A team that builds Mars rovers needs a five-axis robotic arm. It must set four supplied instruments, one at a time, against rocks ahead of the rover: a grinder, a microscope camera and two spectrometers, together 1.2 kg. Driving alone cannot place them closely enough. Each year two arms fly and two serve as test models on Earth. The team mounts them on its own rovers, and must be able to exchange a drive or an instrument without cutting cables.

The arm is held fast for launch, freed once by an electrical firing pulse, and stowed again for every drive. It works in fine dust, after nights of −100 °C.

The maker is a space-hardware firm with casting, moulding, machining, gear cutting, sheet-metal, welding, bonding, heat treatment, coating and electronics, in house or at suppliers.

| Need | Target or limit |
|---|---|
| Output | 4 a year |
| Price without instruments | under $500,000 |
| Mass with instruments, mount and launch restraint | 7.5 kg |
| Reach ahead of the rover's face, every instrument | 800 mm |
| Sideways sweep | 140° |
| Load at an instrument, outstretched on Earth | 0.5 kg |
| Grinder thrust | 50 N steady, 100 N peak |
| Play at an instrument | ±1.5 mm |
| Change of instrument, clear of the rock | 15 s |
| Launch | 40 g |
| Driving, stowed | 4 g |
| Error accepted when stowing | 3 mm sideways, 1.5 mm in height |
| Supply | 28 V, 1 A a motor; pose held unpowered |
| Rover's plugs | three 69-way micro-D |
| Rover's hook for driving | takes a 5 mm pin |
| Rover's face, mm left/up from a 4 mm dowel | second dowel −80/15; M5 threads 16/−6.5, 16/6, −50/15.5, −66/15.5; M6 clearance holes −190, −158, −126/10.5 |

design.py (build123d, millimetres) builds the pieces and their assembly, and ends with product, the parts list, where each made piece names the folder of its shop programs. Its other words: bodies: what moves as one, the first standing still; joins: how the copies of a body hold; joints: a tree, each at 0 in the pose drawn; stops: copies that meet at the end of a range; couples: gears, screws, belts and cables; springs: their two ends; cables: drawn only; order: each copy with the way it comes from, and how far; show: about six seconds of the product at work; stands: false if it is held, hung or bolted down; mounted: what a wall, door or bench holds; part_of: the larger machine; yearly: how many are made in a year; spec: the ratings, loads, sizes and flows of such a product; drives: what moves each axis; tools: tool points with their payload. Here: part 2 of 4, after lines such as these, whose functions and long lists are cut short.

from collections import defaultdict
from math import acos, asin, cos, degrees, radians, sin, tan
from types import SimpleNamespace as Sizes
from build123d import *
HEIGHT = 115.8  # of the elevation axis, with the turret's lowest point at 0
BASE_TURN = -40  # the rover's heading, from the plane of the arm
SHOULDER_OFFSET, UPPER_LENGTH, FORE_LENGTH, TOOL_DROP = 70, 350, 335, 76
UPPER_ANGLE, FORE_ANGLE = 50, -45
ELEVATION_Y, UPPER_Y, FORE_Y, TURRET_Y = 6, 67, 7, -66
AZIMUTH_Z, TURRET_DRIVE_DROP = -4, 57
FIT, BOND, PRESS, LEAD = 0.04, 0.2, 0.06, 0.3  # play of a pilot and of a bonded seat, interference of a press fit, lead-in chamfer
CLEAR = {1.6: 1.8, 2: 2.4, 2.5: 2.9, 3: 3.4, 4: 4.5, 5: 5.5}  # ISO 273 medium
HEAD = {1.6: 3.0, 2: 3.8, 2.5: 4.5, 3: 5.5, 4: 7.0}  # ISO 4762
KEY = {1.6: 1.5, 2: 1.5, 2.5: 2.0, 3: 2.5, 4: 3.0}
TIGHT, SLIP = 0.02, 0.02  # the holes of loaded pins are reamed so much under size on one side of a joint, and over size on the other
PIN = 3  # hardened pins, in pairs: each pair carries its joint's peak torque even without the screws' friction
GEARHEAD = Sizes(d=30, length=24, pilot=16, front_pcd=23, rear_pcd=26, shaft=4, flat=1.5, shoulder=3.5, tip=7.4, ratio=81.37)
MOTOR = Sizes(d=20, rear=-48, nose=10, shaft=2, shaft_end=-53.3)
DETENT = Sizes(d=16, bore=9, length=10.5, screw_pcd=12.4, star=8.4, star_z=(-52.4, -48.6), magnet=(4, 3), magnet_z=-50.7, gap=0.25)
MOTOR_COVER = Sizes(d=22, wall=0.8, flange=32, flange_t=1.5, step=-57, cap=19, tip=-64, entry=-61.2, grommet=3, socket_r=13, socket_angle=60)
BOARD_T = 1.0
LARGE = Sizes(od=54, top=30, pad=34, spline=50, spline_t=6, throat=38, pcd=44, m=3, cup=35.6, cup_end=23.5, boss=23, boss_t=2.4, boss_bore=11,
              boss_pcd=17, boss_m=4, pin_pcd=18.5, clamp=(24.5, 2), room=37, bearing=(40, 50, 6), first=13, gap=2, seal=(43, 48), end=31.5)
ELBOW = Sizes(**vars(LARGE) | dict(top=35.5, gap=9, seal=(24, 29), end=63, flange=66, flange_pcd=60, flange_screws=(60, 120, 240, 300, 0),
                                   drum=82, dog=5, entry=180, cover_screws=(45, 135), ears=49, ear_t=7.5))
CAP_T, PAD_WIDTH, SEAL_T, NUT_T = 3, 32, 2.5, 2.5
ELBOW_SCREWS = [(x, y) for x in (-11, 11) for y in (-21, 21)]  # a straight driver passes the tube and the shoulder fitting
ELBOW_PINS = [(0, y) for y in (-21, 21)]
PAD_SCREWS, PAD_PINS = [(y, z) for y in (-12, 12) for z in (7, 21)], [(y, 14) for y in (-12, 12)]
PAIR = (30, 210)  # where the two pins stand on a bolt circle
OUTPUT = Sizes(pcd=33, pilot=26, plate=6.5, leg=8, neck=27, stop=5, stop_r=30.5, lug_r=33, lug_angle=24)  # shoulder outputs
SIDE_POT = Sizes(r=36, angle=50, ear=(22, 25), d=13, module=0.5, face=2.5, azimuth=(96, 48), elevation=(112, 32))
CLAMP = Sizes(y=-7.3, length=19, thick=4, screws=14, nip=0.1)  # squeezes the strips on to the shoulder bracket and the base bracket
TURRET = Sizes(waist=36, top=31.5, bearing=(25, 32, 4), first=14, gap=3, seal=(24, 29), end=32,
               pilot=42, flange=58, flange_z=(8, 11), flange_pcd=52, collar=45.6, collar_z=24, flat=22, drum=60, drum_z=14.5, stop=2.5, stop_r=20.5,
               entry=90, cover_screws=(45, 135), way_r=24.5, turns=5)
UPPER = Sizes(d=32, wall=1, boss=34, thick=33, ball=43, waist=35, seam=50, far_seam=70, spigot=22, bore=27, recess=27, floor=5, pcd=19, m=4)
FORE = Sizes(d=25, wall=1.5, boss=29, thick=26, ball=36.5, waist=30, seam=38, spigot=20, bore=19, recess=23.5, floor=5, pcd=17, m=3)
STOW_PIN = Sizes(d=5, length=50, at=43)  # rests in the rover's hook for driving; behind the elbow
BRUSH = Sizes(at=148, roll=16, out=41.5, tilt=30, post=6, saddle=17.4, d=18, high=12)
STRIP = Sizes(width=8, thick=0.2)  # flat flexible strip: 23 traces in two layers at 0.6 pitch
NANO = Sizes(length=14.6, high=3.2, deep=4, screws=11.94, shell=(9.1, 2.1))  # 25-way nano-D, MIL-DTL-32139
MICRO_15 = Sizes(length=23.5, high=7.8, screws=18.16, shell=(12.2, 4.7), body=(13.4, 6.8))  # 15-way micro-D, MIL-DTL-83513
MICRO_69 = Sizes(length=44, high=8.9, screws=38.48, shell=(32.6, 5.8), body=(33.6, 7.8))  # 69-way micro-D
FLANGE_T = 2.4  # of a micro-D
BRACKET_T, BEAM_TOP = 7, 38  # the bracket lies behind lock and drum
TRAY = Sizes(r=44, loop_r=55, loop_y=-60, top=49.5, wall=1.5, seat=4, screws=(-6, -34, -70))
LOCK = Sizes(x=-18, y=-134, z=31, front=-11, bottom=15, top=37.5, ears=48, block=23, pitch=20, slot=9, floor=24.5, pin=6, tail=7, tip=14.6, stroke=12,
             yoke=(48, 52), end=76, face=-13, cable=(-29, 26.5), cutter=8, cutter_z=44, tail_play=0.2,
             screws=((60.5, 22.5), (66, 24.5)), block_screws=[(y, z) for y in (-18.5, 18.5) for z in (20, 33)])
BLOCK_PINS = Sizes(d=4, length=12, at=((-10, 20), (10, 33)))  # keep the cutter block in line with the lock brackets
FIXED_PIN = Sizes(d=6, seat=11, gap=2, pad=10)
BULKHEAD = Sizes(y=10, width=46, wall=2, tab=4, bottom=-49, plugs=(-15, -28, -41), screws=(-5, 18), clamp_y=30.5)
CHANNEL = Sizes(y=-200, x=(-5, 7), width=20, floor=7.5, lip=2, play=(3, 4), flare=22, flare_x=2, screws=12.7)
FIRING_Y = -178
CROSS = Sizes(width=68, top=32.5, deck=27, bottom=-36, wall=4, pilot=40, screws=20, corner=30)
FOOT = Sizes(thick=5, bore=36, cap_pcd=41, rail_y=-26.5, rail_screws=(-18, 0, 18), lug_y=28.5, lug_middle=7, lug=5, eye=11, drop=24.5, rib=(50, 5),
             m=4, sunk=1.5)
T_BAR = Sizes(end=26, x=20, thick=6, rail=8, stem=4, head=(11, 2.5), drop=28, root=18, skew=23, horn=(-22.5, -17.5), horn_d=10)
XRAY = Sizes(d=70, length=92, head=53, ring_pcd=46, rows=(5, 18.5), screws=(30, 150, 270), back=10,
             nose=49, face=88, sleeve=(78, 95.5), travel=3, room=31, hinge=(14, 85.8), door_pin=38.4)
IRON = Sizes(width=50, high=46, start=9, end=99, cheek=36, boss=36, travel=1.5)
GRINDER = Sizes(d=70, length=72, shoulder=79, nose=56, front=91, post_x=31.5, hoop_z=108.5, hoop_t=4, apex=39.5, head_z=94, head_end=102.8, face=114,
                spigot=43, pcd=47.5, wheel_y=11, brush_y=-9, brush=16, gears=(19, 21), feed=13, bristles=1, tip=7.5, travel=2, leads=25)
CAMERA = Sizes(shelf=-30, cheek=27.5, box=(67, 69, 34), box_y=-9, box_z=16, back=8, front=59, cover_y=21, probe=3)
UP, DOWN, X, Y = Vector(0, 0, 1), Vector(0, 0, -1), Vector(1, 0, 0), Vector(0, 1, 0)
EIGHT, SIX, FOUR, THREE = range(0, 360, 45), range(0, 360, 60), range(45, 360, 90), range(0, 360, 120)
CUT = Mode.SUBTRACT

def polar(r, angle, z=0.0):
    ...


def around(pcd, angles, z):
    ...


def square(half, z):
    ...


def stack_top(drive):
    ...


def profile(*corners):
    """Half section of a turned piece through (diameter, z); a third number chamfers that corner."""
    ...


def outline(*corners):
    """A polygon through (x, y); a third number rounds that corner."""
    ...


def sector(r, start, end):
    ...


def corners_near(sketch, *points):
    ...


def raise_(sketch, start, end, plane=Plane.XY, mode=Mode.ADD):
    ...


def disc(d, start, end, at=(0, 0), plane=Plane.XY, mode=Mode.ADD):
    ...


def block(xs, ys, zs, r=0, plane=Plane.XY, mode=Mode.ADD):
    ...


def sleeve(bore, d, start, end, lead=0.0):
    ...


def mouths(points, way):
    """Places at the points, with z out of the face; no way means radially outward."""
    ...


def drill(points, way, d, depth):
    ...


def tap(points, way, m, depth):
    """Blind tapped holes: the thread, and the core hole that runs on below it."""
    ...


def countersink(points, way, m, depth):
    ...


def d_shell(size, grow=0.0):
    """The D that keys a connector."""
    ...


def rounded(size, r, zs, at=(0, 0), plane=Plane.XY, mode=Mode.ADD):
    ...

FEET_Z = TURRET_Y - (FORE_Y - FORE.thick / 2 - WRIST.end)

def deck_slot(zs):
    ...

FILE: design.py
def make_elbow_fitting():
    """Joins the upper tube to the elbow housing's pad; z runs from the elbow's axis."""
    pad, end, spigot = ELBOW.pad, UPPER.far_seam + UPPER.spigot, UPPER.d - 2 * UPPER.wall - BOND
    with BuildPart() as p:
        revolve(profile((0, pad), (UPPER.d, pad), (UPPER.d, UPPER.far_seam), (spigot, UPPER.far_seam), (spigot, end, 0.5), (UPPER.bore, end),
                        (UPPER.bore, pad + 4), (0, pad + 4)), Axis.Z)
        rounded((PAD_WIDTH + 2, ELBOW.ears), 3, (pad, pad + 4))
        drill([(*at, pad) for at in ELBOW_PINS], DOWN, PIN + SLIP, 4)
        drill([(*at, pad) for at in ELBOW_SCREWS], DOWN, CLEAR[3], 4)
        drill([(0, UPPER.d / 2, end - UPPER.spigot / 2)], Y, 3, UPPER.d)
        drill([(UPPER.d / 2, 0, STOW_PIN.at)], X, STOW_PIN.d - TIGHT, UPPER.d)
    return p.part


def make_band(link, strips, width=5):
    """A band clamp round the tube, with a saddle on +y that holds the harness."""
    with BuildPart() as p:
        for grow, mode in ((0.4, Mode.ADD), (0, CUT)):
            with BuildSketch():
                Circle(link.d / 2 + grow)
                Rectangle(STRIP.width + 1 + 2 * grow, link.d / 2 + strips * STRIP.thick + grow, align=(Align.CENTER, Align.MIN))
            extrude(amount=width / 2, both=True, mode=mode)
    return p.part


BRUSH_SEAT = Plane(polar(BRUSH.post / 2, BRUSH.tilt, BRUSH.out), UP, polar(1, BRUSH.tilt))


def make_brush_saddle():
    """Bonded to the forearm; x runs toward the wrist, and z up the post that turns the brush to face the grinding wheel."""
    with BuildPart() as p:
        raise_(outline((-8, 9), (8, 9), (8, BRUSH.saddle, 1), (-8, BRUSH.saddle, 1)), -9, 9, Plane.YZ)
        rounded((BRUSH.post, 10), 2, (BRUSH.saddle, BRUSH.out + 5), plane=Plane.XY.rotated((0, 0, BRUSH.tilt)))
        disc(FORE.d + BOND, -11, 11, plane=Plane.YZ, mode=CUT)
        drill([BRUSH_SEAT.origin], BRUSH_SEAT.z_dir, 4, BRUSH.post)
    return p.part


def make_wire_brush(d):
    high = BRUSH.high
    with BuildPart() as p:
        revolve(profile((0, -4.3), (4, -4.3, LEAD), (4, 0), (d - 2, 0), (d - 2, high / 2), (d, high), (5, high), (4, high / 2), (0, high / 2)), Axis.Z)
    return p.part


# Base and launch lock
BEAM_X = (-LARGE.pad - BRACKET_T, -LARGE.pad)
BEAM_MID = sum(BEAM_X) / 2
BASE_CLAMP = Plane((BEAM_X[1], BULKHEAD.clamp_y, 0), Y, X)
LID_SCREWS = [*around(2 * TRAY.r - 5, (20, 70, 115), 0), *(v + Y * TRAY.loop_y for v in around(2 * TRAY.loop_r - 5, (180, 245, 310), 0))]


def block_pins(x):
    return [(x, LOCK.y + y, z) for y, z in BLOCK_PINS.at]


def make_base_bracket():
    back, front = BEAM_X
    with BuildPart() as p:
        raise_(outline((47, AZIMUTH_Z, 3), (47, 30, 3), (12, 30, 4.5), (12, BEAM_TOP), (-216, BEAM_TOP), (-216, 27), (-186, LOCK.bottom), (-76, LOCK.bottom),
                       (-52, 25, 8), (-18, 25, 6), (-18, AZIMUTH_Z, 3)), back, front, Plane.YZ)
        sunk = [(back, y, AZIMUTH_Z + z) for y, z in PAD_SCREWS] + [(back, LOCK.y + y, z) for y, z in LOCK.block_screws]
        drill(sunk, -X, CLEAR[4], BRACKET_T)
        drill(sunk, -X, 7.5, 4)
        drill([(back, y, AZIMUTH_Z + z) for y, z in PAD_PINS], -X, PIN + SLIP, BRACKET_T)
        drill(block_pins(back), -X, BLOCK_PINS.d + SLIP, BRACKET_T)
        # Four M5, three M6 from the rover's side behind the lock, and two dowels hold it on the rover
        drill([(back, y, z) for y, z in ((40, 9.5), (40, 22), (-26, 31.5), (-42, 31.5))], -X, CLEAR[5], BRACKET_T)
        drill([(back, LOCK.y + y, 26.5) for y in (-32, 0, 32)], -X, 6, BRACKET_T)
        drill([(back, 24, 16), (back, -56, 31)], -X, 4, BRACKET_T)
        drill([(back, LOCK.y + s * y, z) for s in (-1, 1) for y, z in LOCK.screws], -X, 2.5, BRACKET_T)
        drill([BASE_CLAMP.from_local_coords(at) for at in around(CLAMP.screws, (0, 180), 0)], X, 2, BRACKET_T)
        tap([(BEAM_MID, y, BEAM_TOP) for y in (*TRAY.screws, FIRING_Y)], UP, 3, 5.5)
        tap([(BEAM_MID, CHANNEL.y + s * CHANNEL.screws, BEAM_TOP) for s in (-1, 1)], UP, 2, 4.5)
        tap([(BEAM_MID, y, AZIMUTH_Z) for y in BULKHEAD.screws], DOWN, 3, 7)
    return p.part


def tray_outline(inset=0.0):
    """Two circles and their common tangents."""
    small, large, lean = TRAY.r - inset, TRAY.loop_r - inset, degrees(asin((TRAY.loop_r - TRAY.r) / -TRAY.loop_y))
    a, b = around(2 * small, (lean, 90, 180 - lean), 0), [v + Y * TRAY.loop_y for v in around(2 * large, (180 - lean, 270, lean), 0)]
    return Face(Wire([Edge.make_three_point_arc(*a), Edge.make_line(a[2], b[0]), Edge.make_three_point_arc(*b), Edge.make_line(b[2], a[0])]))


def make_harness_tray():
    """The flat drum in which the harness rolls as the azimuth turns."""
    floor = BEAM_TOP + TRAY.wall
    with BuildPart() as p:
        raise_(tray_outline(), BEAM_TOP, TRAY.top)
        with BuildSketch(Plane.XY.offset(floor)) as room:
            add(tray_outline(TRAY.wall))
            with Locations(*LID_SCREWS):
                Circle(2.6, mode=CUT)
            fillet([v for v in room.vertices() if min((Vector(v) - s).length for s in LID_SCREWS) < 3], 3.5)
        extrude(amount=TRAY.top, mode=CUT)
        with BuildSketch(Plane.XY.offset(BEAM_TOP)) as eye:
            Circle(22)
            add(sector(36, -122, 90))
            fillet(eye.vertices(), 3.5)
            with Locations(polar(SIDE_POT.r, 180 - SIDE_POT.angle)):
                Circle(6)
            with Locations((0, TRAY.loop_y - 8)), PolarLocations(17, 3, -90):
                Circle(11)
        extrude(amount=TRAY.wall, mode=CUT)
        with BuildSketch(Plane.XY.offset(floor)):
            add(tray_outline(TRAY.wall / 2))
            add(outline((-60, -120), (-33, -120), (-33, 2, 3), (-60, 2)), mode=Mode.INTERSECT)
        extrude(amount=TRAY.seat - TRAY.wall)
        block((20, 60), (-80, -28), (TRAY.top - 6, TRAY.top), mode=CUT)
        block((-50, -34), (12, 25), (floor, TRAY.top), mode=CUT)
        drill([(BEAM_MID, y, BEAM_TOP) for y in TRAY.screws], DOWN, CLEAR[3], TRAY.seat)
        tap([at + UP * TRAY.top for at in LID_SCREWS], UP, 2, 5)
    return p.part


def make_tray_lid():
    with BuildPart() as p:
        raise_(tray_outline(), 0, 1)
        drill(LID_SCREWS, DOWN, CLEAR[2], 1)
        drill([(0, 0, 0)], DOWN, 18, 1)
    return p.part


PANEL_X = BEAM_X[1] - 0.2 + BULKHEAD.wall
BASE_PLUGS = [Plane((PANEL_X + FLANGE_T, BULKHEAD.y, z), -Y, -X) for z in BULKHEAD.plugs]


def panel_opening(size, seat, depth):
    """The cut-out for a connector's shell or body, 0.5 larger all round."""
    rounded((size[0] + 1, size[1] + 1), 1.6, (-depth, 0), plane=seat, mode=CUT)


def make_bulkhead():
    """The three connectors look through it toward the rover."""
    b, back, under = BULKHEAD, PANEL_X - BULKHEAD.wall, AZIMUTH_Z - BULKHEAD.tab
    with BuildPart() as p:
        raise_(outline((BEAM_X[0], AZIMUTH_Z), (BEAM_X[0], under), (back, under), (back, b.bottom), (PANEL_X, b.bottom), (PANEL_X, AZIMUTH_Z - 1.3),
                       (back, AZIMUTH_Z - 1.3), (back, AZIMUTH_Z)), -b.y - b.width / 2, -b.y + b.width / 2, Plane.XZ)
        drill([(BEAM_MID, y, AZIMUTH_Z) for y in b.screws], UP, CLEAR[3], b.tab)
        for z in b.plugs:
            panel_opening(MICRO_69.shell, Plane((PANEL_X, b.y, z), Y, X), b.wall)
            drill([(PANEL_X, b.y + s * MICRO_69.screws / 2, z) for s in (-1, 1)], X, 2, b.wall)
    return p.part


def make_connector(d):
    """Micro-D: its potted body lies below the flange and its keyed shell above."""
    with BuildPart() as p:
        rounded(d.body, 1, (-3, 0))
        rounded((d.length, d.high), 1, (0, FLANGE_T))
        raise_(d_shell(d.shell), FLANGE_T, FLANGE_T + 4.6)
        raise_(d_shell(d.shell, -0.5), FLANGE_T + 1, FLANGE_T + 4.6, mode=CUT)
        drill(around(d.screws, (0, 180), FLANGE_T), UP, CLEAR[2], FLANGE_T)
    return p.part


def make_camera_plug():
    d = MICRO_15
    with BuildPart() as p:
        rounded((d.length, d.high), 1, (0, 1.5))
        rounded((d.screws - HEAD[2] - 0.3, d.high - 1), 1, (0, 6.6))
        raise_(d_shell(d.shell, 0.05), 0, 4.8, mode=CUT)
        drill(around(d.screws, (0, 180), 1.5), UP, CLEAR[2], 1.5)
    return p.part


def make_socket():
    with BuildPart() as p:
        rounded((NANO.length, NANO.high), 0.8, (0, NANO.deep))
        raise_(d_shell(NANO.shell, 0.05), NANO.deep - 2.2, NANO.deep, mode=CUT)
        drill(around(NANO.screws, (0, 180), NANO.deep), UP, 1.6, 3.2)
    return p.part


def make_plug():
    with BuildPart() as p:
        rounded((NANO.length, NANO.high), 0.8, (0, NANO.deep))
        raise_(d_shell(NANO.shell), -2, 0)
        drill(around(NANO.screws, (0, 180), NANO.deep), UP, CLEAR[1.6], NANO.deep)
    return p.part


def azimuth_way(at):
    """The way in which the azimuth carries a point of the turret out of its lock or channel."""
    return Vector(-at.Y, at.X).normalized()


# Locked, the turret has its grinder toward +y, its two lugs on the sprung pins and its horn on the fixed pin
LOCKED_FOOT = Pos(LOCK.x + FOOT.lug_y, LOCK.y - FOOT.lug_middle, LOCK.z + FOOT.drop) * Rot(0, 0, 90)
HORN_AT = (LOCKED_FOOT * Pos(T_BAR.horn[0], FOOT.rail_y, T_BAR.horn[1])).position
FIXED_SEAT = Plane(HORN_AT - azimuth_way(HORN_AT) * (T_BAR.thick / 2 + FIXED_PIN.gap), UP, azimuth_way(HORN_AT))
CHANNEL_AT = Vector(BEAM_MID, CHANNEL.y, BEAM_TOP)
CHANNEL_SEAT = Plane(CHANNEL_AT, azimuth_way(CHANNEL_AT), UP)
CABLE_OFFSET = Vector(LOCK.cable[0] - LOCK.x, LOCK.cable[1] - LOCK.z)
LOCK_SPRING = Sizes(wire=1.2, outer=13, coils=6, free=34, fitted=LOCK.yoke[0] - LOCK.block)  # 38 N when set, 16 when fired


def make_lock_bracket(outer=False):
    """Guides a pin's tail and stops its yoke; x runs along the pin, y up and z ahead. The outer one is its mirror image."""
    start = LOCK.yoke[1]
    with BuildPart() as p:
        raise_(outline((start, 17.5, 1), (start + 4, 17.5, 2), (LOCK.end, 25.5, 1), (LOCK.end, 36, 1), (64, LOCK.top, 3), (start, LOCK.top, 1)),
               BEAM_X[1], LOCK.face)
        drill([(LOCK.end, LOCK.z, LOCK.x)], X, LOCK.tail, LOCK.end - start)
        drill([(start, LOCK.cable[1], LOCK.cable[0])], -X, 8, 5.5)
        drill([(*at, LOCK.face) for at in LOCK.screws], UP, CLEAR[2.5], LOCK.face - BEAM_X[1])
        if outer:
            mirror(about=Plane.YZ, mode=Mode.REPLACE)
    return p.part


def make_lock_pin():
    """Set, it passes through a lug of the turret into the block's middle cheek. The block guides it; its tail runs loose in the bracket."""
    shank, tail, (inner, outer), end = LOCK.pin - 2 * FIT, LOCK.tail - LOCK.tail_play, LOCK.yoke, LOCK.end - 3
    with BuildPart() as p:
        revolve(profile((0, LOCK.tip), (shank, LOCK.tip, 0.8), (shank, inner - 5), (LOCK.pin + TIGHT, inner - 4), (LOCK.pin + TIGHT, outer), (tail, outer),
                        (tail, end, LEAD), (0, end)), Axis.Z)
    return p.part


def make_lock_yoke():
    """The spring pushes it outward, and the cable holds it in, with its boss against the block."""
    reach = CABLE_OFFSET.length
    with BuildPart() as p:
        with BuildSketch(Plane.XY.offset(LOCK.yoke[0])) as s:
            Circle(LOCK_SPRING.outer / 2)
            SlotCenterPoint((reach / 2, 0), (reach, 0), 7)
            fillet(corners_near(s, (5.5, 3.5), (5.5, -3.5)), 4.2)
        extrude(amount=LOCK.yoke[1] - LOCK.yoke[0])
        disc(10, LOCK.block + LOCK.stroke, LOCK.yoke[0])
        disc(LOCK.pin, LOCK.block, LOCK.end, mode=CUT)
        drill([(reach, 0, LOCK.yoke[1])], UP, CLEAR[3], 4)
    return p.part


def make_lock_spring():
    with BuildPart() as p:
        sleeve(LOCK_SPRING.outer - 2 * LOCK_SPRING.wire, LOCK_SPRING.outer, 0, LOCK_SPRING.fitted)
    return p.part


def make_cable_terminal():
    with BuildPart() as p:
        revolve(profile((0, -16), (2.8, -16, LEAD), (2.8, -8), (3, -8), (3, 4, LEAD), (0, 4)), Axis.Z)
    return p.part


def make_cutter_block():
    """Three cheeks take the turret's lugs and guide the pins; the cutter stands behind them, and the arm carries the fixed pin."""
    back, sides, half = BEAM_X[1], (LOCK.y - LOCK.block, LOCK.y + LOCK.block), FIXED_PIN.pad / 2
    throat, cheek, length = LOCK.x - FOOT.eye / 2 - 1, (LOCK.pitch - LOCK.slot) / 2, FIXED_PIN.seat + 4
    pad = [tuple(FIXED_SEAT.from_local_coords((0, y, z)))[:2] for y, z in ((half, -length), (half, 0), (-half, 0), (-half, -length))]
    root = (LOCK.front, LOCK.y - cheek - LOCK.slot)
    with BuildPart() as p:
        outside = [(LOCK.front, sides[1], 1), (back, sides[1]), (back, sides[0]), (LOCK.front, sides[0], 4.2), *pad[:3]]
        raise_(outline(*outside, (*pad[3], 4.2), (LOCK.front, LOCK.y + cheek, 4.2)), LOCK.bottom, LOCK.floor)
        raise_(outline(*outside, (*pad[3], 4.2), root), LOCK.floor, LOCK.top)
        raise_(outline(*pad), LOCK.top, HORN_AT.Z + half)
        for ys in ((sides[0], root[1]), (LOCK.y - cheek, LOCK.y + cheek)):
            block((throat, LOCK.front - 1), ys, (LOCK.top, LOCK.ears), 1)
        for y in (LOCK.y - LOCK.pitch / 2, LOCK.y + LOCK.pitch / 2):
            block((throat, LOCK.front + 4), (y - LOCK.slot / 2, y + LOCK.slot / 2), (LOCK.floor, LOCK.top), 3.2, mode=CUT)
        drill([(LOCK.x, sides[1], LOCK.z)], Y, LOCK.pin, 2 * LOCK.block)
        drill([(LOCK.cable[0], sides[1], LOCK.cable[1])], Y, CLEAR[3], 2 * LOCK.block)
        drill([(LOCK.cable[0], LOCK.y, LOCK.top)], UP, LOCK.cutter + 0.1, LOCK.top - LOCK.bottom - 3)
        drill([(LOCK.cable[0], LOCK.y, LOCK.bottom)], DOWN, CLEAR[3], 3)
        drill([FIXED_SEAT.origin], FIXED_SEAT.z_dir, FIXED_PIN.d, FIXED_PIN.seat + 0.6)
        tap([(back, LOCK.y + y, z) for y, z in LOCK.block_screws], -X, 4, 8.2)
        drill(block_pins(back), -X, BLOCK_PINS.d - TIGHT, BLOCK_PINS.length / 2 + 0.6)
    return p.part


def make_cable_cutter():
    """The initiator lies across its top, and drives the blade down on to the cable."""
    foot, across = LOCK.bottom + 3, Plane((0, 0, LOCK.cutter_z), X, Y)
    with BuildPart() as p:
        disc(LOCK.cutter, foot, LOCK.cutter_z - 5)
        disc(LOCK.cutter - 1, foot, LOCK.cutter_z)
        disc(LOCK.cutter, -32, 22, plane=across)
        with BuildSketch(across.offset(-31)):
            RegularPolygon(4.5, 6, major_radius=False)
        extrude(amount=6)
        drill([(0, LOCK.cutter, LOCK.cable[1])], Y, CLEAR[3], 2 * LOCK.cutter)
        drill([(0, 0, foot)], DOWN, 3, 5.8)
    return p.part


def make_firing_socket():
    with BuildPart() as p:
        revolve(profile(*threaded_stud(), (9, 0), (9, 12, 0.5), (0, 12)), Axis.Z)
        raise_(d_shell((6, 4)), 7, 12, mode=CUT)
    return p.part


def make_fixed_pin():
    end = FIXED_PIN.gap + T_BAR.thick
    with BuildPart() as p:
        revolve(profile((0, -FIXED_PIN.seat), (FIXED_PIN.d + TIGHT, -FIXED_PIN.seat, LEAD), (FIXED_PIN.d + TIGHT, end, 1), (0, end)), Axis.Z)
    return p.part


CHANNEL_SCREWS = [CHANNEL_SEAT.to_local_coords(CHANNEL_AT + Vector(0, s * CHANNEL.screws, 2.5)) for s in (-1, 1)]


def make_channel():
    """The azimuth swings the T-bar in along x for driving. The flared mouth catches it 3.5 to either side and 2 up or down."""
    c, half, foot = CHANNEL, CHANNEL.width / 2, CHANNEL.screws + 2.5
    slot, room, under = (T_BAR.stem + c.play[0]) / 2, (T_BAR.head[0] + c.play[0]) / 2, c.floor + T_BAR.head[1] + c.play[1]
    with BuildPart() as p:
        body = [(foot, 0), (foot, 2.5), (half, 2.5), (half, under + c.lip, 0.8)]
        raise_(outline(*body, *[(-k[0], *k[1:]) for k in body[::-1]]), *c.x, Plane.YZ)
        side = [(room, c.floor, 1.5), (room, under, 1.5), (slot, under), (slot, under + 2 * c.lip)]
        way = outline(*side, *[(-k[0], *k[1:]) for k in side[::-1]])
        raise_(way, *c.x, Plane.YZ, CUT)
        for s in (-1, 1):
            extrude(Plane.YZ.offset(c.flare_x) * way, amount=c.width, dir=polar(1, s * c.flare), mode=CUT)
        drill(CHANNEL_SCREWS, UP, CLEAR[2], 2.5)
    return p.part


# Turret
def seat_plane(angle):
    return Plane(polar(CROSS.width / 2, angle - 90), x_dir=polar(1, angle), z_dir=polar(1, angle - 90))


def make_turret_cross():
    c, half, room = CROSS, CROSS.width / 2, CROSS.width / 2 - CROSS.wall
    with BuildPart() as p:
        block((-half, half), (-half, half), (c.bottom, c.top), 4)
        block((-room, room), (-room, room), (c.bottom, c.deck - 4), 8.5, mode=CUT)
        disc(TURRET.flange + 1, c.deck, c.top, mode=CUT)
        disc(TURRET.pilot, 0, c.deck, mode=CUT)
        drill(around(TURRET.flange_pcd, FOUR, c.deck), UP, 2.5, 4)
        deck_slot((c.deck - 4, c.deck))
        tap(square(c.corner, c.bottom), DOWN, FOOT.m, 8)
        for seat in map(seat_plane, range(0, 360, 90)):
            drill([seat.origin], seat.z_dir, c.pilot, c.wall)
            drill([seat.from_local_coords(at) for at in square(c.screws, 0)], seat.z_dir, 3, c.wall)
    return p.part


def make_turret_foot():
    """Closes the cross; the lock's sprung pins pass through its two lugs."""
    f, half, under, pocket = FOOT, CROSS.width / 2, -FOOT.thick, 2 * (CROSS.width - 2 * CROSS.corner)
    with BuildPart() as p:
        block((-half, half), (-half, half), (under, 0), 4)
        rounded((f.rib[0], f.eye), 0, (under - f.rib[1], under), (0, f.lug_y))
        for x in (f.lug_middle - LOCK.pitch / 2, f.lug_middle + LOCK.pitch / 2):
            rounded((f.lug, f.eye), 0, (under - f.drop, under), (x, f.lug_y))
            disc(f.eye, x - f.lug / 2, x + f.lug / 2, (f.lug_y, under - f.drop), Plane.YZ)
        drill([(half, f.lug_y, under - f.drop)], X, LOCK.pin + 0.1, CROSS.width)
        disc(f.bore, under, 0, mode=CUT)
        for at in square(half, 0):
            rounded((pocket, pocket), 3.5, (under, under + f.sunk), at, mode=CUT)  # locked, the screws' heads clear the harness tray
        drill(square(CROSS.corner, 0), UP, CLEAR[f.m], f.thick)
        drill([(x, f.rail_y, 0) for x in f.rail_screws], UP, CLEAR[3], f.thick)
        drill(around(f.cap_pcd, (60, 180, 300), 0), UP, 2, f.thick)
    return p.part


def make_turret_cap():
    with BuildPart() as p:
        revolve(profile((5, -11), (27, -11), (36, -1.2), (45.6, -1.2), (45.6, 0), (34.4, 0), (25.4, -10), (5, -10)), Axis.Z)
        with BuildSketch():
            for a in THREE:
                SlotArc(Edge.make_three_point_arc(*around(FOOT.cap_pcd - 0.4, (a - 38, a, a + 38), 0)), 2.5)
        extrude(amount=-1.2, mode=CUT)
        drill(around(FOOT.cap_pcd, (60, 180, 300), 0), UP, CLEAR[2], 1.2)
    return p.part


def make_t_bar():
    """A rail under the turret with the T-bar at one end, and at the other the horn that slides on to the lock's fixed pin.
    Both are cut askew, along the way in which the azimuth brings them; stowed, the forearm then lies between two tools."""
    t, neck, (x, z), r = T_BAR, T_BAR.head[1] - T_BAR.drop, T_BAR.horn, T_BAR.horn_d / 2
    horn = [(-t.end, 0), (-t.end, -3), (-23.5, -3, 1.3), (x - r, z + 4, r), (x - r, z - r, r - 0.5), (x + r, z - r, r - 0.5), (x + r, -t.rail, r)]
    stem = [(t.stem / 2 + 1.7, 1 - t.root), (t.stem / 2 + 1.7, -t.root), (t.stem / 2, -t.root, 1.6), (t.stem / 2, neck, 1.6), (t.head[0] / 2, neck), (t.head[0] / 2, -t.drop, 0.5)]
    way = azimuth_way(HORN_AT).rotate(Axis.Z, -90)
    with BuildPart() as p:
        raise_(outline(*stem, *[(-k[0], *k[1:]) for k in stem[::-1]]), -t.thick, t.thick, Plane((t.x, 0, 0), polar(1, -t.skew), polar(1, -90 - t.skew)))
        block((-CROSS.width, CROSS.width), (-t.thick / 2, t.thick / 2), (-t.drop, 0), mode=Mode.INTERSECT)
        raise_(outline(*horn, (9, -t.rail, 2), (12.5, -15), (14.5, -t.root), (25.5, -t.root), (t.end, -15), (t.end, 0)), -t.thick / 2, t.thick / 2, Plane.XZ)
        drill([Vector(x, 0, z) + way * t.thick], way, FIXED_PIN.d + 0.2, 2 * t.thick)
        disc(HEAD[FOOT.m] + 0.5, -t.drop, 0, (-CROSS.corner, -CROSS.corner - FOOT.rail_y), mode=CUT)  # way for a screw of the foot
        tap([(at, 0, 0) for at in FOOT.rail_screws], UP, 3, 5.8)
    return p.part


def tool_seat(floor):
    """What every tool has behind it: a pilot, four M3 and a way for its strip."""
    revolve(profile((0, -2), (CROSS.pilot - FIT, -2, LEAD), (CROSS.pilot - FIT, 0), (0, 0)), Axis.Z)
    disc(CROSS.pilot - 6, -2, floor, mode=CUT)
    drill(square(CROSS.screws, floor), UP, CLEAR[3], floor)


def make_xray_mount():
    inside = XRAY.d - 2
    with BuildPart() as p:
        revolve(profile((0, 0), (XRAY.d, 0), (XRAY.d, 1.5), (inside - 0.1, 1.5), (inside - 0.1, 7.5, 0.5), (62.6, 7.5), (62.6, 3), (0, 3)), Axis.Z)
        tool_seat(3)
        drill(around(inside, XRAY.screws, XRAY.rows[0]), None, 2, 3.5)
    return p.part


def make_xray_shell():
    with BuildPart() as p:
        revolve(profile((XRAY.d - 2, 1.5, LEAD), (XRAY.d, 1.5), (XRAY.d, XRAY.length, 1), (XRAY.head + 0.4, XRAY.length), (XRAY.head + 0.4, XRAY.length - 2),
                        (XRAY.d - 2, XRAY.length - 2)), Axis.Z)
        for z in XRAY.rows:
            drill(around(XRAY.d, XRAY.screws, z), None, CLEAR[2], 2)
    return p.part


def make_xray_head():
    """Sensor head; the doors swing into the room behind its window."""
    x, groove = XRAY, XRAY.sleeve[0] - XRAY.travel
    with BuildPart() as p:
        revolve(profile((0, x.back), (x.head, x.back), (x.head, 16), (x.d - 2.1, 16), (x.d - 2.1, 21), (x.head, 21), (x.head, groove), (x.nose - 2, groove),
                        (x.nose - 2, x.sleeve[0] + 2), (x.nose - 0.1, x.sleeve[0] + 2), (x.nose - 0.1, x.face), (0, x.face)), Axis.Z)
        rounded((x.room, x.room), 1, (x.face - 20, x.face - 1), mode=CUT)
        drill([(0, 0, x.face)], UP, x.room - 1, 1)
        for s in (-1, 1):
            disc(2 + FIT, -x.nose, x.nose, (s * x.hinge[0], x.hinge[1]), Plane.YZ, CUT)
        drill(around(x.d - 2, x.screws, x.rows[1]), None, 2, 5)
    return p.part


def make_xray_sleeve():
    """Sprung outward."""
    x, (start, end) = XRAY, XRAY.sleeve
    with BuildPart() as p:
        revolve(profile((x.nose - 1.9, start), (x.head, start), (x.head, end), (39, end), (39, x.face + x.travel), (x.nose, x.face + x.travel),
                        (x.nose, start + 2), (x.nose - 1.9, start + 2)), Axis.Z)
        drill(around(x.ring_pcd, SIX, end), UP, 2, 4.2)
    return p.part


def make_xray_door(lap):
    """The upper door has a lap behind the seam."""
    (y, z), xs = XRAY.hinge, (1 - XRAY.room / 2, XRAY.room / 2 - 1)
    with BuildPart() as p:
        block(xs, (0.1, y), (z - 0.4, z + 0.4))
        disc(2, -XRAY.door_pin / 2, XRAY.door_pin / 2, (y, z), Plane.YZ)
        if lap:
            raise_(outline((0.1, z), (0.1, z - 0.6), (-lap, z - 0.6), (-lap, z - 1), (1.5, z - 1), (1.5, z)), *xs, Plane.YZ)
    return p.part


def make_contact_ring(d, bore, pcd, angles):
    with BuildPart() as p:
        sleeve(bore, d, 0, 2.5, 0.4)
        countersink(around(pcd, angles, 2.5), UP, 2, 2.5)
    return p.part


CHEEK_SCREWS = [(x, IRON.cheek - 5) for x in (-19, 19)]
PLATE_SCREWS = [(x, z) for x in (-21, 21) for z in (IRON.end - 44, IRON.end - 4)]


def make_iron_bracket():
    half, inner = IRON.width / 2 + 1, IRON.high / 2 + 0.05
    with BuildPart() as p:
        block((-half, half), (-inner - 3, inner + 3), (0, IRON.cheek))
        block((-half, half), (-inner, inner), (3, IRON.cheek), mode=CUT)
        raise_(outline((-21, 8, 2.2), (21, 8, 2.2), (0, IRON.cheek - 4, 2.2)), -30, 30, Plane.XZ, CUT)
        tool_seat(3)
        drill([(x, inner + 3, z) for x, z in CHEEK_SCREWS], Y, CLEAR[2.5], 2 * inner + 6)
    return p.part


def make_iron_head():
    with BuildPart() as p:
        block((-IRON.width / 2, IRON.width / 2), (-IRON.high / 2, IRON.high / 2), (IRON.start, IRON.end), 1.5)
        drill([(0, 0, IRON.end)], UP, IRON.boss + 0.06, 8)
        disc(IRON.boss + 3, IRON.end - 8 - IRON.travel, IRON.end - 6, mode=CUT)
        for s in (-1, 1):
            drill([(x, s * IRON.high / 2, z) for x, z in CHEEK_SCREWS], Y * s, 2.5, 6)
            drill([(x, s * IRON.high / 2, z) for x, z in PLATE_SCREWS], Y * s, 2, 5)
    return p.part


def make_iron_sleeve():
    """Sprung outward; it carries the contact plate, and trips the head's switches at about 1 N."""
    with BuildPart() as p:
        sleeve(15, IRON.boss, IRON.end - 8, IRON.end + 3)
        sleeve(15, IRON.boss + 2.6, IRON.end - 8, IRON.end - 6)
        drill(around(29, THREE, IRON.end + 3), UP, 2, 5)
    return p.part


def make_iron_plate():
    with BuildPart() as p:
        block((-IRON.width / 2, IRON.width / 2), (IRON.end - 48, IRON.end), (0, 2), 2)
        drill([(*at, 2) for at in PLATE_SCREWS], UP, CLEAR[2], 2)
        drill([(x, IRON.end - 24, 2) for x in (-8, 8)], UP, 4.5, 2)
    return p.part


def make_grinder_housing():
    g = GRINDER
    with BuildPart() as p:
        revolve(profile((0, 0), (g.d, 0, 0.5), (g.d, g.length), (g.d - 3, g.length, LEAD), (g.d - 3, 3), (0, 3)), Axis.Z)
        tool_seat(3)
        for zs in ((12, 36), (42, 63)):
            block((-9, 9), zs, (-g.d, g.d), 3.5, Plane.YZ, CUT)
        drill(around(g.d, FOUR, g.length - 3), None, CLEAR[2], 2.5)
    return p.part


LEAD_HOLE = polar(GRINDER.nose / 2, GRINDER.leads, GRINDER.shoulder + 5)  # for the contact switches' leads


def make_grinder_nose():
    g = GRINDER
    with BuildPart() as p:
        revolve(profile((g.d - 10, g.length - 6), (g.d - 3.1, g.length - 6, 0.5), (g.d - 3.1, g.length), (g.d, g.length), (g.d, g.shoulder, 0.5), (g.nose, g.shoulder),
                        (g.nose, g.front, 2), (g.spigot, g.front), (g.spigot, g.front - 3, LEAD), (g.nose - 4, g.front - 3), (g.nose - 4, g.shoulder - 2),
                        (g.d - 13, g.shoulder - 2), (g.d - 13, g.length), (g.d - 10, g.length)), Axis.Z)
        drill(around(g.d - 3, FOUR, g.length - 3), None, 2, 4.5)
        drill(around(GRINDER.pcd, SIX, g.front), UP, CLEAR[2], 3)
        tap(around(2 * g.post_x, (0, 180), g.shoulder), UP, 3, 5.3)
        drill([LEAD_HOLE], None, MOTOR_COVER.grommet, 2.5)
    return p.part


def make_grinder_drive():
    """Gear case with the grind, revolve and feed motors."""
    face = GRINDER.front - 3
    with BuildPart() as p:
        disc(51.6, face - 22, face)
        disc(GRINDER.spigot - FIT, face, GRINDER.front)
        disc(22, face, GRINDER.head_z - 1)
        for at in around(29, THREE, 0):
            disc(20, 24, face - 22, at)
            disc(16, 14, 24, at)
        block((-6.5, 6.5), (-6.5, 6.5), (face - 20, GRINDER.head_z), 2, mode=CUT)
        drill(around(GRINDER.pcd, SIX, face), UP, 2, 5)
    return p.part


def make_grinder_quill():
    face, half = GRINDER.front - 3, 6.5 - FIT / 2
    with BuildPart() as p:
        block((-half, half), (-half, half), (face - 20, GRINDER.head_z - 0.1), 2)
        disc(8, face - 10, GRINDER.head_z, mode=CUT)
        disc(11, face - 14, face - 10, mode=CUT)
    return p.part


def make_grinder_head():
    """Revolves slowly, and carries the arbors of wheel and brush round, which are geared together inside it."""
    g, face = GRINDER, GRINDER.front - 3
    with BuildPart() as p:
        block((-g.gears[0] / 2, g.gears[0] / 2), (g.brush_y, g.wheel_y), (g.head_z, g.head_end))
        for y, gear in zip((g.wheel_y, g.brush_y), g.gears):
            disc(gear + 1.8, g.head_z, g.head_end, (0, y))
        for y, gear in zip((g.wheel_y, g.brush_y), g.gears):
            disc(gear + 0.4, g.head_z + 1, g.head_z + 3, (0, y), mode=CUT)
        disc(8 - FIT, face - 11, g.head_z)
        disc(10.6, face - 13.9, face - 10.1)
        drill([(0, y, g.head_end) for y in (g.wheel_y, g.brush_y)], UP, 7, 7)
    return p.part


def make_grinder_arbor(gear, thread_depth):
    # Its gear is drawn without teeth
    g = GRINDER
    with BuildPart() as p:
        disc(gear - 0.2, g.head_z + 1.1, g.head_z + 2.9)
        disc(7 - FIT, g.head_z + 2, g.head_end + 0.2)
        drill([(0, 0, g.head_end + 0.2)], UP, 4, thread_depth)
    return p.part


def make_grinding_wheel():
    """A cross with two diamond teeth and two wire tufts; it spins as the head carries it round, and so cuts and sweeps a patch 45 across."""
    face = GRINDER.face - GRINDER.head_end - 0.2
    with BuildPart() as p:
        revolve(profile((0, -6), (4, -6, LEAD), (4, 0), (9, 0), (9, face - 5), (0, face - 5)), Axis.Z)
        rounded((23, 9), 2, (face - 5, face - 2))
        rounded((5, 23), 2, (face - 5, face - 2))
        for s in (-1, 1):
            rounded((6, 4), 0, (face - 2, face), (8.5 * s, 0))
            disc(4, face - 2, face + GRINDER.bristles, (0, 9.4 * s))
    return p.part


def threaded_stud(length=4.5):
    """The corners of an M3 stud with its relief, below z = 0."""
    return (0, -length), (3, -length, LEAD), (3, -1), (2.3, -1), (2.3, 0)


def make_hoop_post():
    high = GRINDER.hoop_z - GRINDER.shoulder
    with BuildPart() as p:
        revolve(profile(*threaded_stud(), (6, 0), (6, high, LEAD), (0, high)), Axis.Z)
        tap([(0, 0, high)], UP, 3, 5)
        drill([(3, 0, 16)], X, 2.2, 6)
    return p.part


def make_contact_hoop():
    g = GRINDER
    pads = [(-g.post_x, 0), (g.post_x, 0), (0, -g.apex), (0, g.apex)]
    with BuildPart() as p:
        for inset, mode in ((0, Mode.ADD), (3.5, CUT)):
            with BuildSketch() as oval:
                with Locations((13, 0)):
                    Circle(48 - inset)
                with Locations((-13, 0)):
                    Circle(48 - inset, mode=Mode.INTERSECT)
                fillet(corners_near(oval, *pads[2:]), 26 - inset)
            extrude(amount=g.hoop_t, mode=mode)
        for at, d in zip(pads, (9, 9, 10.5, 10.5)):
            disc(d, 0, g.hoop_t, at)
        drill([(*at, 0) for at in pads[:2]], DOWN, CLEAR[3], g.hoop_t)
        drill([(*at, 0) for at in pads[2:]], DOWN, 6, g.hoop_t)
    return p.part


def make_switch_case():
    """Screws into the hoop from behind; z = 0 is the hoop's front."""
    neck = -GRINDER.hoop_t
    with BuildPart() as p:
        revolve(profile((0, neck - 9), (7.5, neck - 9, 0.5), (7.5, neck), (6, neck), (6, 0, LEAD), (3.6 + FIT, 0), (3.6 + FIT, neck - 2), (6, neck - 2),
                        (6, neck - 4 - GRINDER.travel), (0, neck - 4 - GRINDER.travel)), Axis.Z)
    return p.part


def make_switch_plunger():
    neck, end = -GRINDER.hoop_t, GRINDER.travel
    with BuildPart() as p:
        revolve(profile((0, neck - 4), (5.6, neck - 4), (5.6, neck - 2), (3.6, neck - 2), (3.6, end), (3, end), (3, end + 3, LEAD), (0, end + 3)), Axis.Z)
    return p.part


def make_contact_tip():
    """Trips its switch as it meets the rock, then seats on the hoop and takes the arm's preload, 6 ahead of the withdrawn teeth."""
    high = GRINDER.tip
    with BuildPart() as p:
        revolve(profile((0, 0), (7.5, 0), (7.5, high - 2.5), (2.5, high), (0, high)), Axis.Z)
        tap([(0, 0, 0)], DOWN, 3, 3.8)
        for s in (-1, 1):
            rounded((2, 8), 0, (2, high), (4 * s, 0), mode=CUT)
    return p.part


BOX_X = (CAMERA.cheek, CAMERA.cheek + CAMERA.box[0])
BOX_Y = (CAMERA.box_y - CAMERA.box[1] / 2, CAMERA.box_y + CAMERA.box[1] / 2)
BOX_Z = (CAMERA.box_z, CAMERA.box_z + CAMERA.box[2] - 2)
BOX_SCREWS = [(y, z) for y in (-18, 12) for z in (26, 41)]
BOX_CORNERS = [(x, y) for x in (BOX_X[0] + 3.5, BOX_X[1] - 3.5) for y in (BOX_Y[0] + 3.5, BOX_Y[1] - 3.5)]
BOX_PLUGS = [Plane((x, BOX_Y[1], 38), X, Y) for x in (52, 77)]
STACK_SCREWS = [(sum(BOX_X) / 2 + x, CAMERA.box_y) for x in (-16, 16)]
SHELF_SCREWS = [(x, 15) for x in (-12, 12)]
BACKSHELL_SCREWS, TEST_PORT = [(BOX_X[1], y, 33) for y in (-2, 13)], Vector(BOX_X[1], 5.5, 33)


def make_camera_bracket():
    c = CAMERA
    with BuildPart() as p:
        block((-27, c.cheek), (c.shelf - 4, 25), (0, 3))
        raise_(outline((-27, c.shelf - 4), (c.cheek, c.shelf - 4), (c.cheek, 25), (c.cheek - 3.5, 25), (c.cheek - 3.5, c.shelf, 5.5), (-27, c.shelf)), 3, 46)
        tool_seat(3)
        drill([(c.cheek, y, z) for y, z in BOX_SCREWS], X, CLEAR[2.5], 3.5)
        drill([(c.cheek, -3, 30)], X, 12, 3.5)
        drill([(x, c.shelf - 4, z) for x, z in SHELF_SCREWS], -Y, CLEAR[3], 4)
        drill([(0, c.shelf - 4, 33)], -Y, 14, 4)
    return p.part


def make_camera_head():
    with BuildPart() as p:
        raise_(outline((-20.5, -25.5), (-16, CAMERA.shelf), (16, CAMERA.shelf), (20.5, -25.5), (20.5, 28, 2), (-20.5, 28, 2)), CAMERA.back, 23)
        drill([(x, CAMERA.shelf, z) for x, z in SHELF_SCREWS], -Y, 3, 6)
    return p.part


def make_camera_lens():
    end = CAMERA.front - 4
    with BuildPart() as p:
        revolve(profile((0, 23), (29, 23), (29, 31, 1), (22, 31), (17, 42), (17, end), (12, end), (10, end - 2), (0, end - 2)), Axis.Z)
    return p.part


def make_cover_motor():
    with BuildPart() as p:
        disc(12, 23, 40, (0, CAMERA.cover_y))
    return p.part


def make_cover_gearcase():
    with BuildPart() as p:
        block((-13, 11), (CAMERA.cover_y - 9, CAMERA.cover_y + 9), (40, CAMERA.front - 4), 1.5)
        disc(3, 46, CAMERA.front, (0, CAMERA.cover_y), mode=CUT)
        disc(6, 44, 46, (0, CAMERA.cover_y), mode=CUT)
        drill([(-10, CAMERA.cover_y + y, CAMERA.front - 4) for y in (-6, 0, 6)], UP, 3, 1.6)  # three sunk screws hold its cover
    return p.part


def make_cover_shaft():
    with BuildPart() as p:
        disc(5.6, 44.1, 45.9, (0, CAMERA.cover_y))
        disc(3 - FIT, 45, CAMERA.front + 0.5, (0, CAMERA.cover_y))
    return p.part


def make_dust_cover():
    with BuildPart() as p:
        with BuildSketch() as s:
            Circle(12.5)
            SlotCenterPoint((0, CAMERA.cover_y / 2), (0, CAMERA.cover_y), 9)
            fillet(corners_near(s, (-4.5, 12), (4.5, 12)), 3.5)
        extrude(amount=4)
        drill([(0, 0, 4)], UP, 12, 4)
        drill([(0, 0, 4)], UP, 14.2, 1.5)
        drill([(0, CAMERA.cover_y, 4)], UP, 3, 4)
        drill([(0, CAMERA.cover_y + 4.5, 2)], Y, 2, 4)
    return p.part


def make_cover_window():
    with BuildPart() as p:
        disc(14, 2.5, 3.9)
    return p.part


def make_contact_probe():
    """Doubled switch, whose sprung pole feels the rock before the lens can."""
    with BuildPart() as p:
        revolve(profile((0, 23), (6, 23), (6, 58, 1), (1.6 + FIT, 58), (1.6 + FIT, 50), (4, 50), (4, 48 - CAMERA.probe), (0, 48 - CAMERA.probe)), Axis.Z)
    return p.part


def make_probe_pole():
    with BuildPart() as p:
        revolve(profile((0, 48), (3.8, 48), (3.8, 50), (1.6, 50), (1.6, 72), (3.5, 73), (3.5, 75), (0, 76)), Axis.Z)
    return p.part


def make_electronics_box():
    with BuildPart() as p:
        block(BOX_X, BOX_Y, BOX_Z, 1.5)
        block((BOX_X[0] + 3.5, BOX_X[1] - 3), (BOX_Y[0] + 1.5, BOX_Y[1] - 3), (BOX_Z[0] + 2, BOX_Z[1]), 9, mode=CUT)
        tap([(*at, BOX_Z[1]) for at in BOX_CORNERS], UP, 2, 5)
        drill([(*at, BOX_Z[0]) for at in STACK_SCREWS], DOWN, CLEAR[2.5], 2)
        drill([(BOX_X[0], y, z) for y, z in BOX_SCREWS], -X, 2.5, 4)
        drill([(BOX_X[0], -3, 30)], -X, 12, 4)
        for seat in BOX_PLUGS:
            drill([seat.from_local_coords(at) for at in around(MICRO_15.screws, (0, 180), 0)], Y, 2, 5)
            panel_opening(MICRO_15.body, seat, 3.3)
        drill([TEST_PORT], X, 8, 3.5)
        drill(BACKSHELL_SCREWS, X, 2, 3.5)
    return p.part


def make_box_lid():
    with BuildPart() as p:
        block(BOX_X, BOX_Y, (0, 2), 1.5)
        countersink([(*at, 2) for at in BOX_CORNERS], UP, 2, 2)
    return p.part

def make_camera_electronics():
    """Three stacked boards on two posts."""
    x, floor = sum(BOX_X) / 2, BOX_Z[0] + 2
    with BuildPart() as p:
        for at in STACK_SCREWS:
            disc(6, floor, floor + 22, at)
        for z in (4, 12, 20):
            block((x - 26, x + 26), (CAMERA.box_y - 28, CAMERA.box_y + 26), (floor + z, floor + z + 3), 8)
        drill([(*at, floor) for at in STACK_SCREWS], DOWN, 2.5, 6)
    return p.part


def make_backshell():
    with BuildPart() as p:
        raise_(outline((BOX_X[1], -5), (BOX_X[1] + 9, -5), (BOX_X[1] + 9, 4), (BOX_X[1] + 3, 31), (BOX_X[1], 31)), 24, 42)
        disc(7.8, -3, 0, plane=Plane(TEST_PORT, z_dir=X))
        drill([Vector(at) + X * 10 for at in BACKSHELL_SCREWS], X, CLEAR[2], 10)
        drill([Vector(at) + X * 10 for at in BACKSHELL_SCREWS], X, 4.4, 8)
    return p.part


# Standard parts
def socket(af, top, depth):
    with BuildSketch() as s:
        RegularPolygon(af / 2, 6, major_radius=False)
    raise_(s.sketch, top - depth, top, mode=CUT)


def make_screw(m, length):
    with BuildPart() as p:
        revolve(profile((0, -length), (m, -length, 0.12 * m), (m, 0), (HEAD[m], 0), (HEAD[m], m, 0.08 * m), (0, m)), Axis.Z)
        socket(KEY[m], m, 0.55 * m)
    return p.part


def make_countersunk_screw(m, length):
    with BuildPart() as p:
        revolve(profile((0, -length), (m, -length, 0.1 * m), (m, -0.62 * m), (2.24 * m, 0), (0, 0)), Axis.Z)
        socket(0.65 * m, 0, 0.44 * m)
    return p.part


def make_set_screw(m, length):
    with BuildPart() as p:
        revolve(profile((0, -length), (m, -length, 0.12 * m), (m, 0), (0, 0)), Axis.Z)
        socket(m / 2, 0, 0.39 * length)
    return p.part


def make_dowel(d, length):
    with BuildPart() as p:
        revolve(profile((0, 0), (d, 0, 0.1 * d), (d, length, 0.1 * d), (0, length)), Axis.Z)
    return p.part


def make_washer():
    with BuildPart() as p:
        sleeve(2.2, 5, 0, 0.3)
    return p.part


def make_nut(m, af, high):
    with BuildPart() as p:
        with BuildSketch():
            RegularPolygon(af / 2, 6, major_radius=False)
            Circle(m / 2, mode=CUT)
        extrude(amount=high)
    return p.part


UPPER_WAY, FORE_WAY = (Vector(cos(radians(a)), 0, sin(radians(a))) for a in (UPPER_ANGLE, FORE_ANGLE))
SHOULDER_AT = Vector(SHOULDER_OFFSET, 0, HEIGHT)
ELBOW_AT = SHOULDER_AT + UPPER_WAY * UPPER_LENGTH
WRIST_AT = ELBOW_AT + FORE_WAY * FORE_LENGTH
BASE = Pos(0, 0, HEIGHT) * Rot(0, 0, BASE_TURN)
DRIVE = {"azimuth": BASE * Pos(0, 0, AZIMUTH_Z),
         "elevation": Plane(SHOULDER_AT + Y * ELEVATION_Y, X, Y).location,
         "elbow": Plane(ELBOW_AT + Y * (UPPER_Y + PAD_WIDTH / 2), UPPER_WAY, -Y).location,
         "wrist": Plane(WRIST_AT + Y * (TURRET_Y - FEET_Z), X, Y).location,
         "turret": Pos(WRIST_AT + Vector(0, TURRET_Y, -TURRET_DRIVE_DROP))}
MOTOR_FRAME = {joint: frame * Pos(0, 0, -5 if joint in ("wrist", "turret") else -CAP_T) for joint, frame in DRIVE.items()}
SOCKET = Plane(polar(MOTOR_COVER.socket_r, MOTOR_COVER.socket_angle, -GEARHEAD.length - MOTOR_COVER.flange_t), polar(1, MOTOR_COVER.socket_angle + 90), DOWN)
TOOL_SOCKET = {tool: Plane(at, -X, DOWN) for tool, at in (("x-ray", (0, 8, XRAY.back)), ("iron", (0, 8, IRON.start)), ("camera", (0, 8, CAMERA.back)),
                                                          ("grinder", polar(14.5, 120, 14)))}
AXIS = {"azimuth": UP, "elevation": -Y, "elbow": -Y, "wrist": -Y, "turret": UP}
UPPER_LINK = Plane(SHOULDER_AT + Y * UPPER_Y, -Y, UPPER_WAY).location  # z along the tube, y to its underside
FORE_LINK = Plane(ELBOW_AT + Y * FORE_Y, -Y, FORE_WAY).location
HUB = Pos(WRIST_AT + Vector(0, TURRET_Y, -TOOL_DROP))
SEAT = {tool: HUB * seat_plane(90 * k).location for k, tool in enumerate(("camera", "grinder", "iron", "x-ray"))}
FLIP = Rot(180, 0, 0)

PLACES, BODIES, STANDARD = defaultdict(list), defaultdict(list, base=[]), {}
JOINS, JOINTS, COUPLES, STOPS, DRIVES, SPRINGS, ORDER = [], [], [], [], [], [], []


def point(frame, at=(0, 0, 0)):
    return [round(v, 3) for v in (frame * Pos(at)).position]


def heading(frame, way=UP):
    return [round(v, 6) for v in (frame * Pos(Vector(way).normalized())).position - frame.position]


def lift(z):
    return Pos(0, 0, z)


def hinge(name, on, frame, axis=None, moves=None, **more):
    JOINTS.append({"name": name, "type": "hinge", "on": on, "moves": moves or name, "at": point(frame), "axis": list(axis or heading(frame)), **more})


def sensor(name, frame, z, travel, moving, fixed):
    """What the rock pushes in, against the spring and on to the switches inside a bought unit."""
    JOINTS.append({"name": name, "type": "slide", "on": "turret", "moves": name, "at": point(frame, UP * z), "axis": heading(frame, DOWN),
                   "range": [0, travel], "holds_by": "load"})
    STOPS.extend({"joint": name, "at": end, "between": [moving, fixed]} for end in (0, travel))


class Bench:
    """A sub-assembly: its copies in the order in which they go in, with the way each comes from in the bench's frame."""

    def __init__(self, name, frame, body):
        self.name, self.frame, self.body, self.steps = name, frame, body, []

    def copy(self, piece, at=Location(), body=None):
        PLACES[piece].append(self.frame * at)
        BODIES[body or self.body].append(f"{piece}-{len(PLACES[piece])}")
        return BODIES[body or self.body][-1]

    def step(self, copies, way, travel):
        self.steps.append({"put": list(copies), **({"from": heading(self.frame, way), "travel": travel} if self.steps else {})})
        return copies

    def put(self, piece, at=Location(), way=UP, travel=100, body=None, **joins):
        name = self.step([self.copy(piece, at, body)], way, travel)[0]
        JOINS.extend([name, other, how] for how, other in joins.items())
        return name

    def unit(self, parts, at=Location(), way=UP, travel=100):
        """The parts of one bought unit, as {piece: body}."""
        return self.step([self.copy(piece, at, body) for piece, body in parts.items()], way, travel)

    def screws(self, m, length, points, way, body=None, kind="Screw", travel=None):
        piece = f"{kind} M{m}x{length}"
        STANDARD[piece] = {"Screw": "ISO4762", "Countersunk screw": "ISO10642", "Set screw": "ISO4026"}[kind] + f" M{m}x{length}"
        names = [self.copy(piece, at, body) for at in mouths(points, way)]
        for batch, out in [(names, way)] if way else [([n], (p.X, p.Y, 0)) for n, p in zip(names, points)]:
            self.step(batch, out, travel or length + m + 1)

    def dowel(self, d, length, foot, way, into, body=None, hard=False):
        piece = f"{'Hardened pin' if hard else 'Dowel'} {d}x{length}"
        STANDARD[piece] = f"hardened and ground dowel pin {d} x {length}, ISO 8734" if hard else f"ISO2338 {d}x{length}"
        return self.put(piece, mouths([foot], way)[0], way, length + 5, body, press=into)

    def pins(self, length, feet, way, into, body=None):
        for foot in feet:
            self.dowel(PIN, length, foot, way, into, body, hard=True)

    def wrap(self, piece, at, tube):
        """A band clamp, opened and closed again round a tube and its strips."""
        name = self.copy(piece, at)
        self.steps.append({"put": [name], "in_place": "opened"})
        JOINS.append([name, tube, "clamp"])

    def plug(self, seat):
        """A strip's keyed plug, on the socket that stands on the plane."""
        self.put("Plug", seat.offset(NANO.deep).location, seat.z_dir, 8)
        self.screws(1.6, 6, [seat.from_local_coords(at) for at in around(NANO.screws, (0, 180), 2 * NANO.deep)], seat.z_dir)

    def take(self, group, way=UP, travel=100):
        ORDER.append({"group": group.name, "steps": group.steps})
        self.step(["@" + group.name], way, travel)


def motor_unit(joint, body, cap, back, front, rating):
    """Gearhead, motor, detent and encoder on their end cap. Gives the bench and the gearhead's output."""
    b, rear = Bench(f"{joint} motor unit", DRIVE[joint] * lift(back), body), MOTOR.rear - DETENT.length
    fast, slow = f"{joint} rotor", f"{joint} input"
    case, carrier, sun = b.unit({"Gearhead case": body, "Gearhead carrier": slow, "Gearhead sun": fast})
    stator, rotor = b.unit({"Motor stator": body, "Motor rotor": fast}, way=DOWN)
    JOINS.append([rotor, sun, "press"])
    b.put("Detent star", way=DOWN, body=fast, glue=rotor)
    cup = b.put("Magnet cup", way=DOWN, body=fast, glue=rotor)
    b.put("Encoder magnet", way=DOWN, body=fast, glue=cup)
    detent = Bench(f"{joint} detent", b.frame, body)
    ring = detent.put("Detent ring")
    for at in around(DETENT.star + 2 * DETENT.gap, FOUR, DETENT.magnet_z):
        detent.put("Detent magnet", mouths([at], None)[0], (at.X, at.Y, 0), 10, glue=ring)
    for at in around(DETENT.screw_pcd, (90, 270), 0):
        detent.put("Lead sleeve", Pos(at), glue=ring)
    b.take(detent, DOWN)
    b.put("Encoder board", lift(rear - BOARD_T), DOWN)
    b.screws(1.6, 14, around(DETENT.screw_pcd, (0, 180), rear - BOARD_T), DOWN)
    heater = b.put("Heater", way=DOWN, glue=case)
    if joint in ("azimuth", "turret"):
        b.put("Thermistor", Rot(0, 0, 142), polar(1, 150), glue=heater)
    b.put(cap, lift(-back))
    b.screws(2.5, 8, around(GEARHEAD.front_pcd, FOUR, front - back), UP, kind="Countersunk screw")
    hinge(slow, body, b.frame, AXIS[joint])
    hinge(fast, body, b.frame * lift(MOTOR.rear), AXIS[joint])
    COUPLES.append({"follows": fast, "drive": slow, "ratio": GEARHEAD.ratio, "between": [sun, carrier], "unit": True})
    DRIVES.append({"joint": joint, "by": [stator, rotor], "brake": True, **rating})
    return b, carrier


def cover_motor(b, back):
    cover = b.put("Motor cover", lift(back), DOWN)
    b.put("Motor grommet", mouths([(0, MOTOR_COVER.cap / 2, back + MOTOR_COVER.entry)], Y)[0], Y, 4, glue=cover)
    b.screws(2, 5, around(GEARHEAD.rear_pcd, THREE, back - GEARHEAD.length - MOTOR_COVER.flange_t), DOWN)
    b.put("Socket", lift(back) * SOCKET.location, DOWN, glue=cover)


def bearing_stack(joint, g, shaft, size, spacers, turn, fixed, moving, way):
    """Two angular-contact bearings back to back on the output shaft, with their matched spacers and nut."""
    b, width = Bench(f"{joint} spindle", DRIVE[joint] * Rot(0, 0, turn), moving), g.bearing[2]
    name = b.put(shaft)
    seats = [g.first, g.first + width + g.gap][::int(way.Z)]
    rings = {f"{size} inner ring": moving, f"{size} outer ring": fixed}
    b.unit(rings, lift(seats[0]), way)
    b.put(f"{spacers} inner spacer", lift(g.first + width), way)
    b.put(f"{spacers} outer spacer", lift(g.first + width), way, body=fixed)
    b.unit(rings, lift(seats[1]), way)
    b.put(f"{size} bearing nut", lift(stack_top(g)) if way == UP else lift(g.first) * FLIP, way)
    return b, name


def strain_wave_drive(joint, g, kind, turn, fixed, moving, rating):
    """The elbow shares the shoulder's gear set, bearings, nut and end cap. Gives the bench, the housing and the output shaft."""
    b, out, floor = Bench(f"{joint} drive", DRIVE[joint], fixed), Rot(0, 0, turn), g.cup_end - g.boss_t
    housing = b.put(f"{joint.title()} housing")
    spindle, shaft = bearing_stack(joint, g, f"{kind} shaft", "Shoulder", kind, turn, fixed, moving, DOWN)
    spindle.pins(8, around(g.pin_pcd, PAIR, floor + 8.1), DOWN, shaft)
    b.take(spindle)
    cup = b.put("Shoulder flexspline", out, DOWN, body=moving)
    b.put("Cup clamp", out, DOWN, body=moving)
    b.screws(g.boss_m, 10, around(g.boss_pcd, [a + turn for a in SIX], floor - g.clamp[1]), DOWN, moving)
    b.put("Shoulder circular spline", way=DOWN)
    unit, carrier = motor_unit(joint, fixed, "Shoulder end cap", -CAP_T, 0, rating)
    wave = unit.put("Shoulder wave generator", lift(CAP_T), body=f"{joint} input")
    unit.put("Washer", lift(GEARHEAD.shoulder + 4), body=f"{joint} input")
    unit.screws(2, 5, [(0, 0, GEARHEAD.shoulder + 4.3)], UP, f"{joint} input")
    b.take(unit, DOWN)
    b.screws(g.m, 12, around(g.pcd, EIGHT, -CAP_T), DOWN)
    COUPLES.insert(0, {"follows": f"{joint} input", "drive": joint, "ratio": -100, "between": [wave, cup], "unit": True})
    return b, housing, shaft


def seal_in(b, holder, seal, at, way):
    ring = Bench(f"{b.name} seal", b.frame, b.body)
    name = ring.put(holder)
    ring.put(seal, at, way, press=name)
    b.take(ring)
    return name


def shoulder_drive(joint, side, turn, fixed, moving):
    """Gives the bench and the stop pin."""
    b, housing, shaft = strain_wave_drive(joint, LARGE, "Shoulder", turn, fixed, moving, {"rated": 29, "peak": 45, "speed": 5})
    seal_in(b, "Shoulder clamp ring", "Shoulder seal", lift(stack_top(LARGE) + 0.8), UP)
    pot = Pos(polar(SIDE_POT.r, side * (180 - SIDE_POT.angle)))
    b.unit({"Potentiometer case": fixed, "Potentiometer shaft": f"{joint} pot"}, pot, DOWN)
    b.put("Potentiometer nut", pot * lift(SIDE_POT.ear[1]))
    pin = b.dowel(OUTPUT.stop, 18, (-OUTPUT.stop_r, 0, LARGE.top - 11.8), UP, housing, hard=True)
    b.pins(10, [(5 - LARGE.pad, y, z) for y, z in PAD_PINS], -X, housing)
    b.pins(10, around(OUTPUT.pcd, [a + turn for a in PAIR], LARGE.end - 5), UP, shaft, moving)
    cover_motor(b, -CAP_T)
    return b, pin
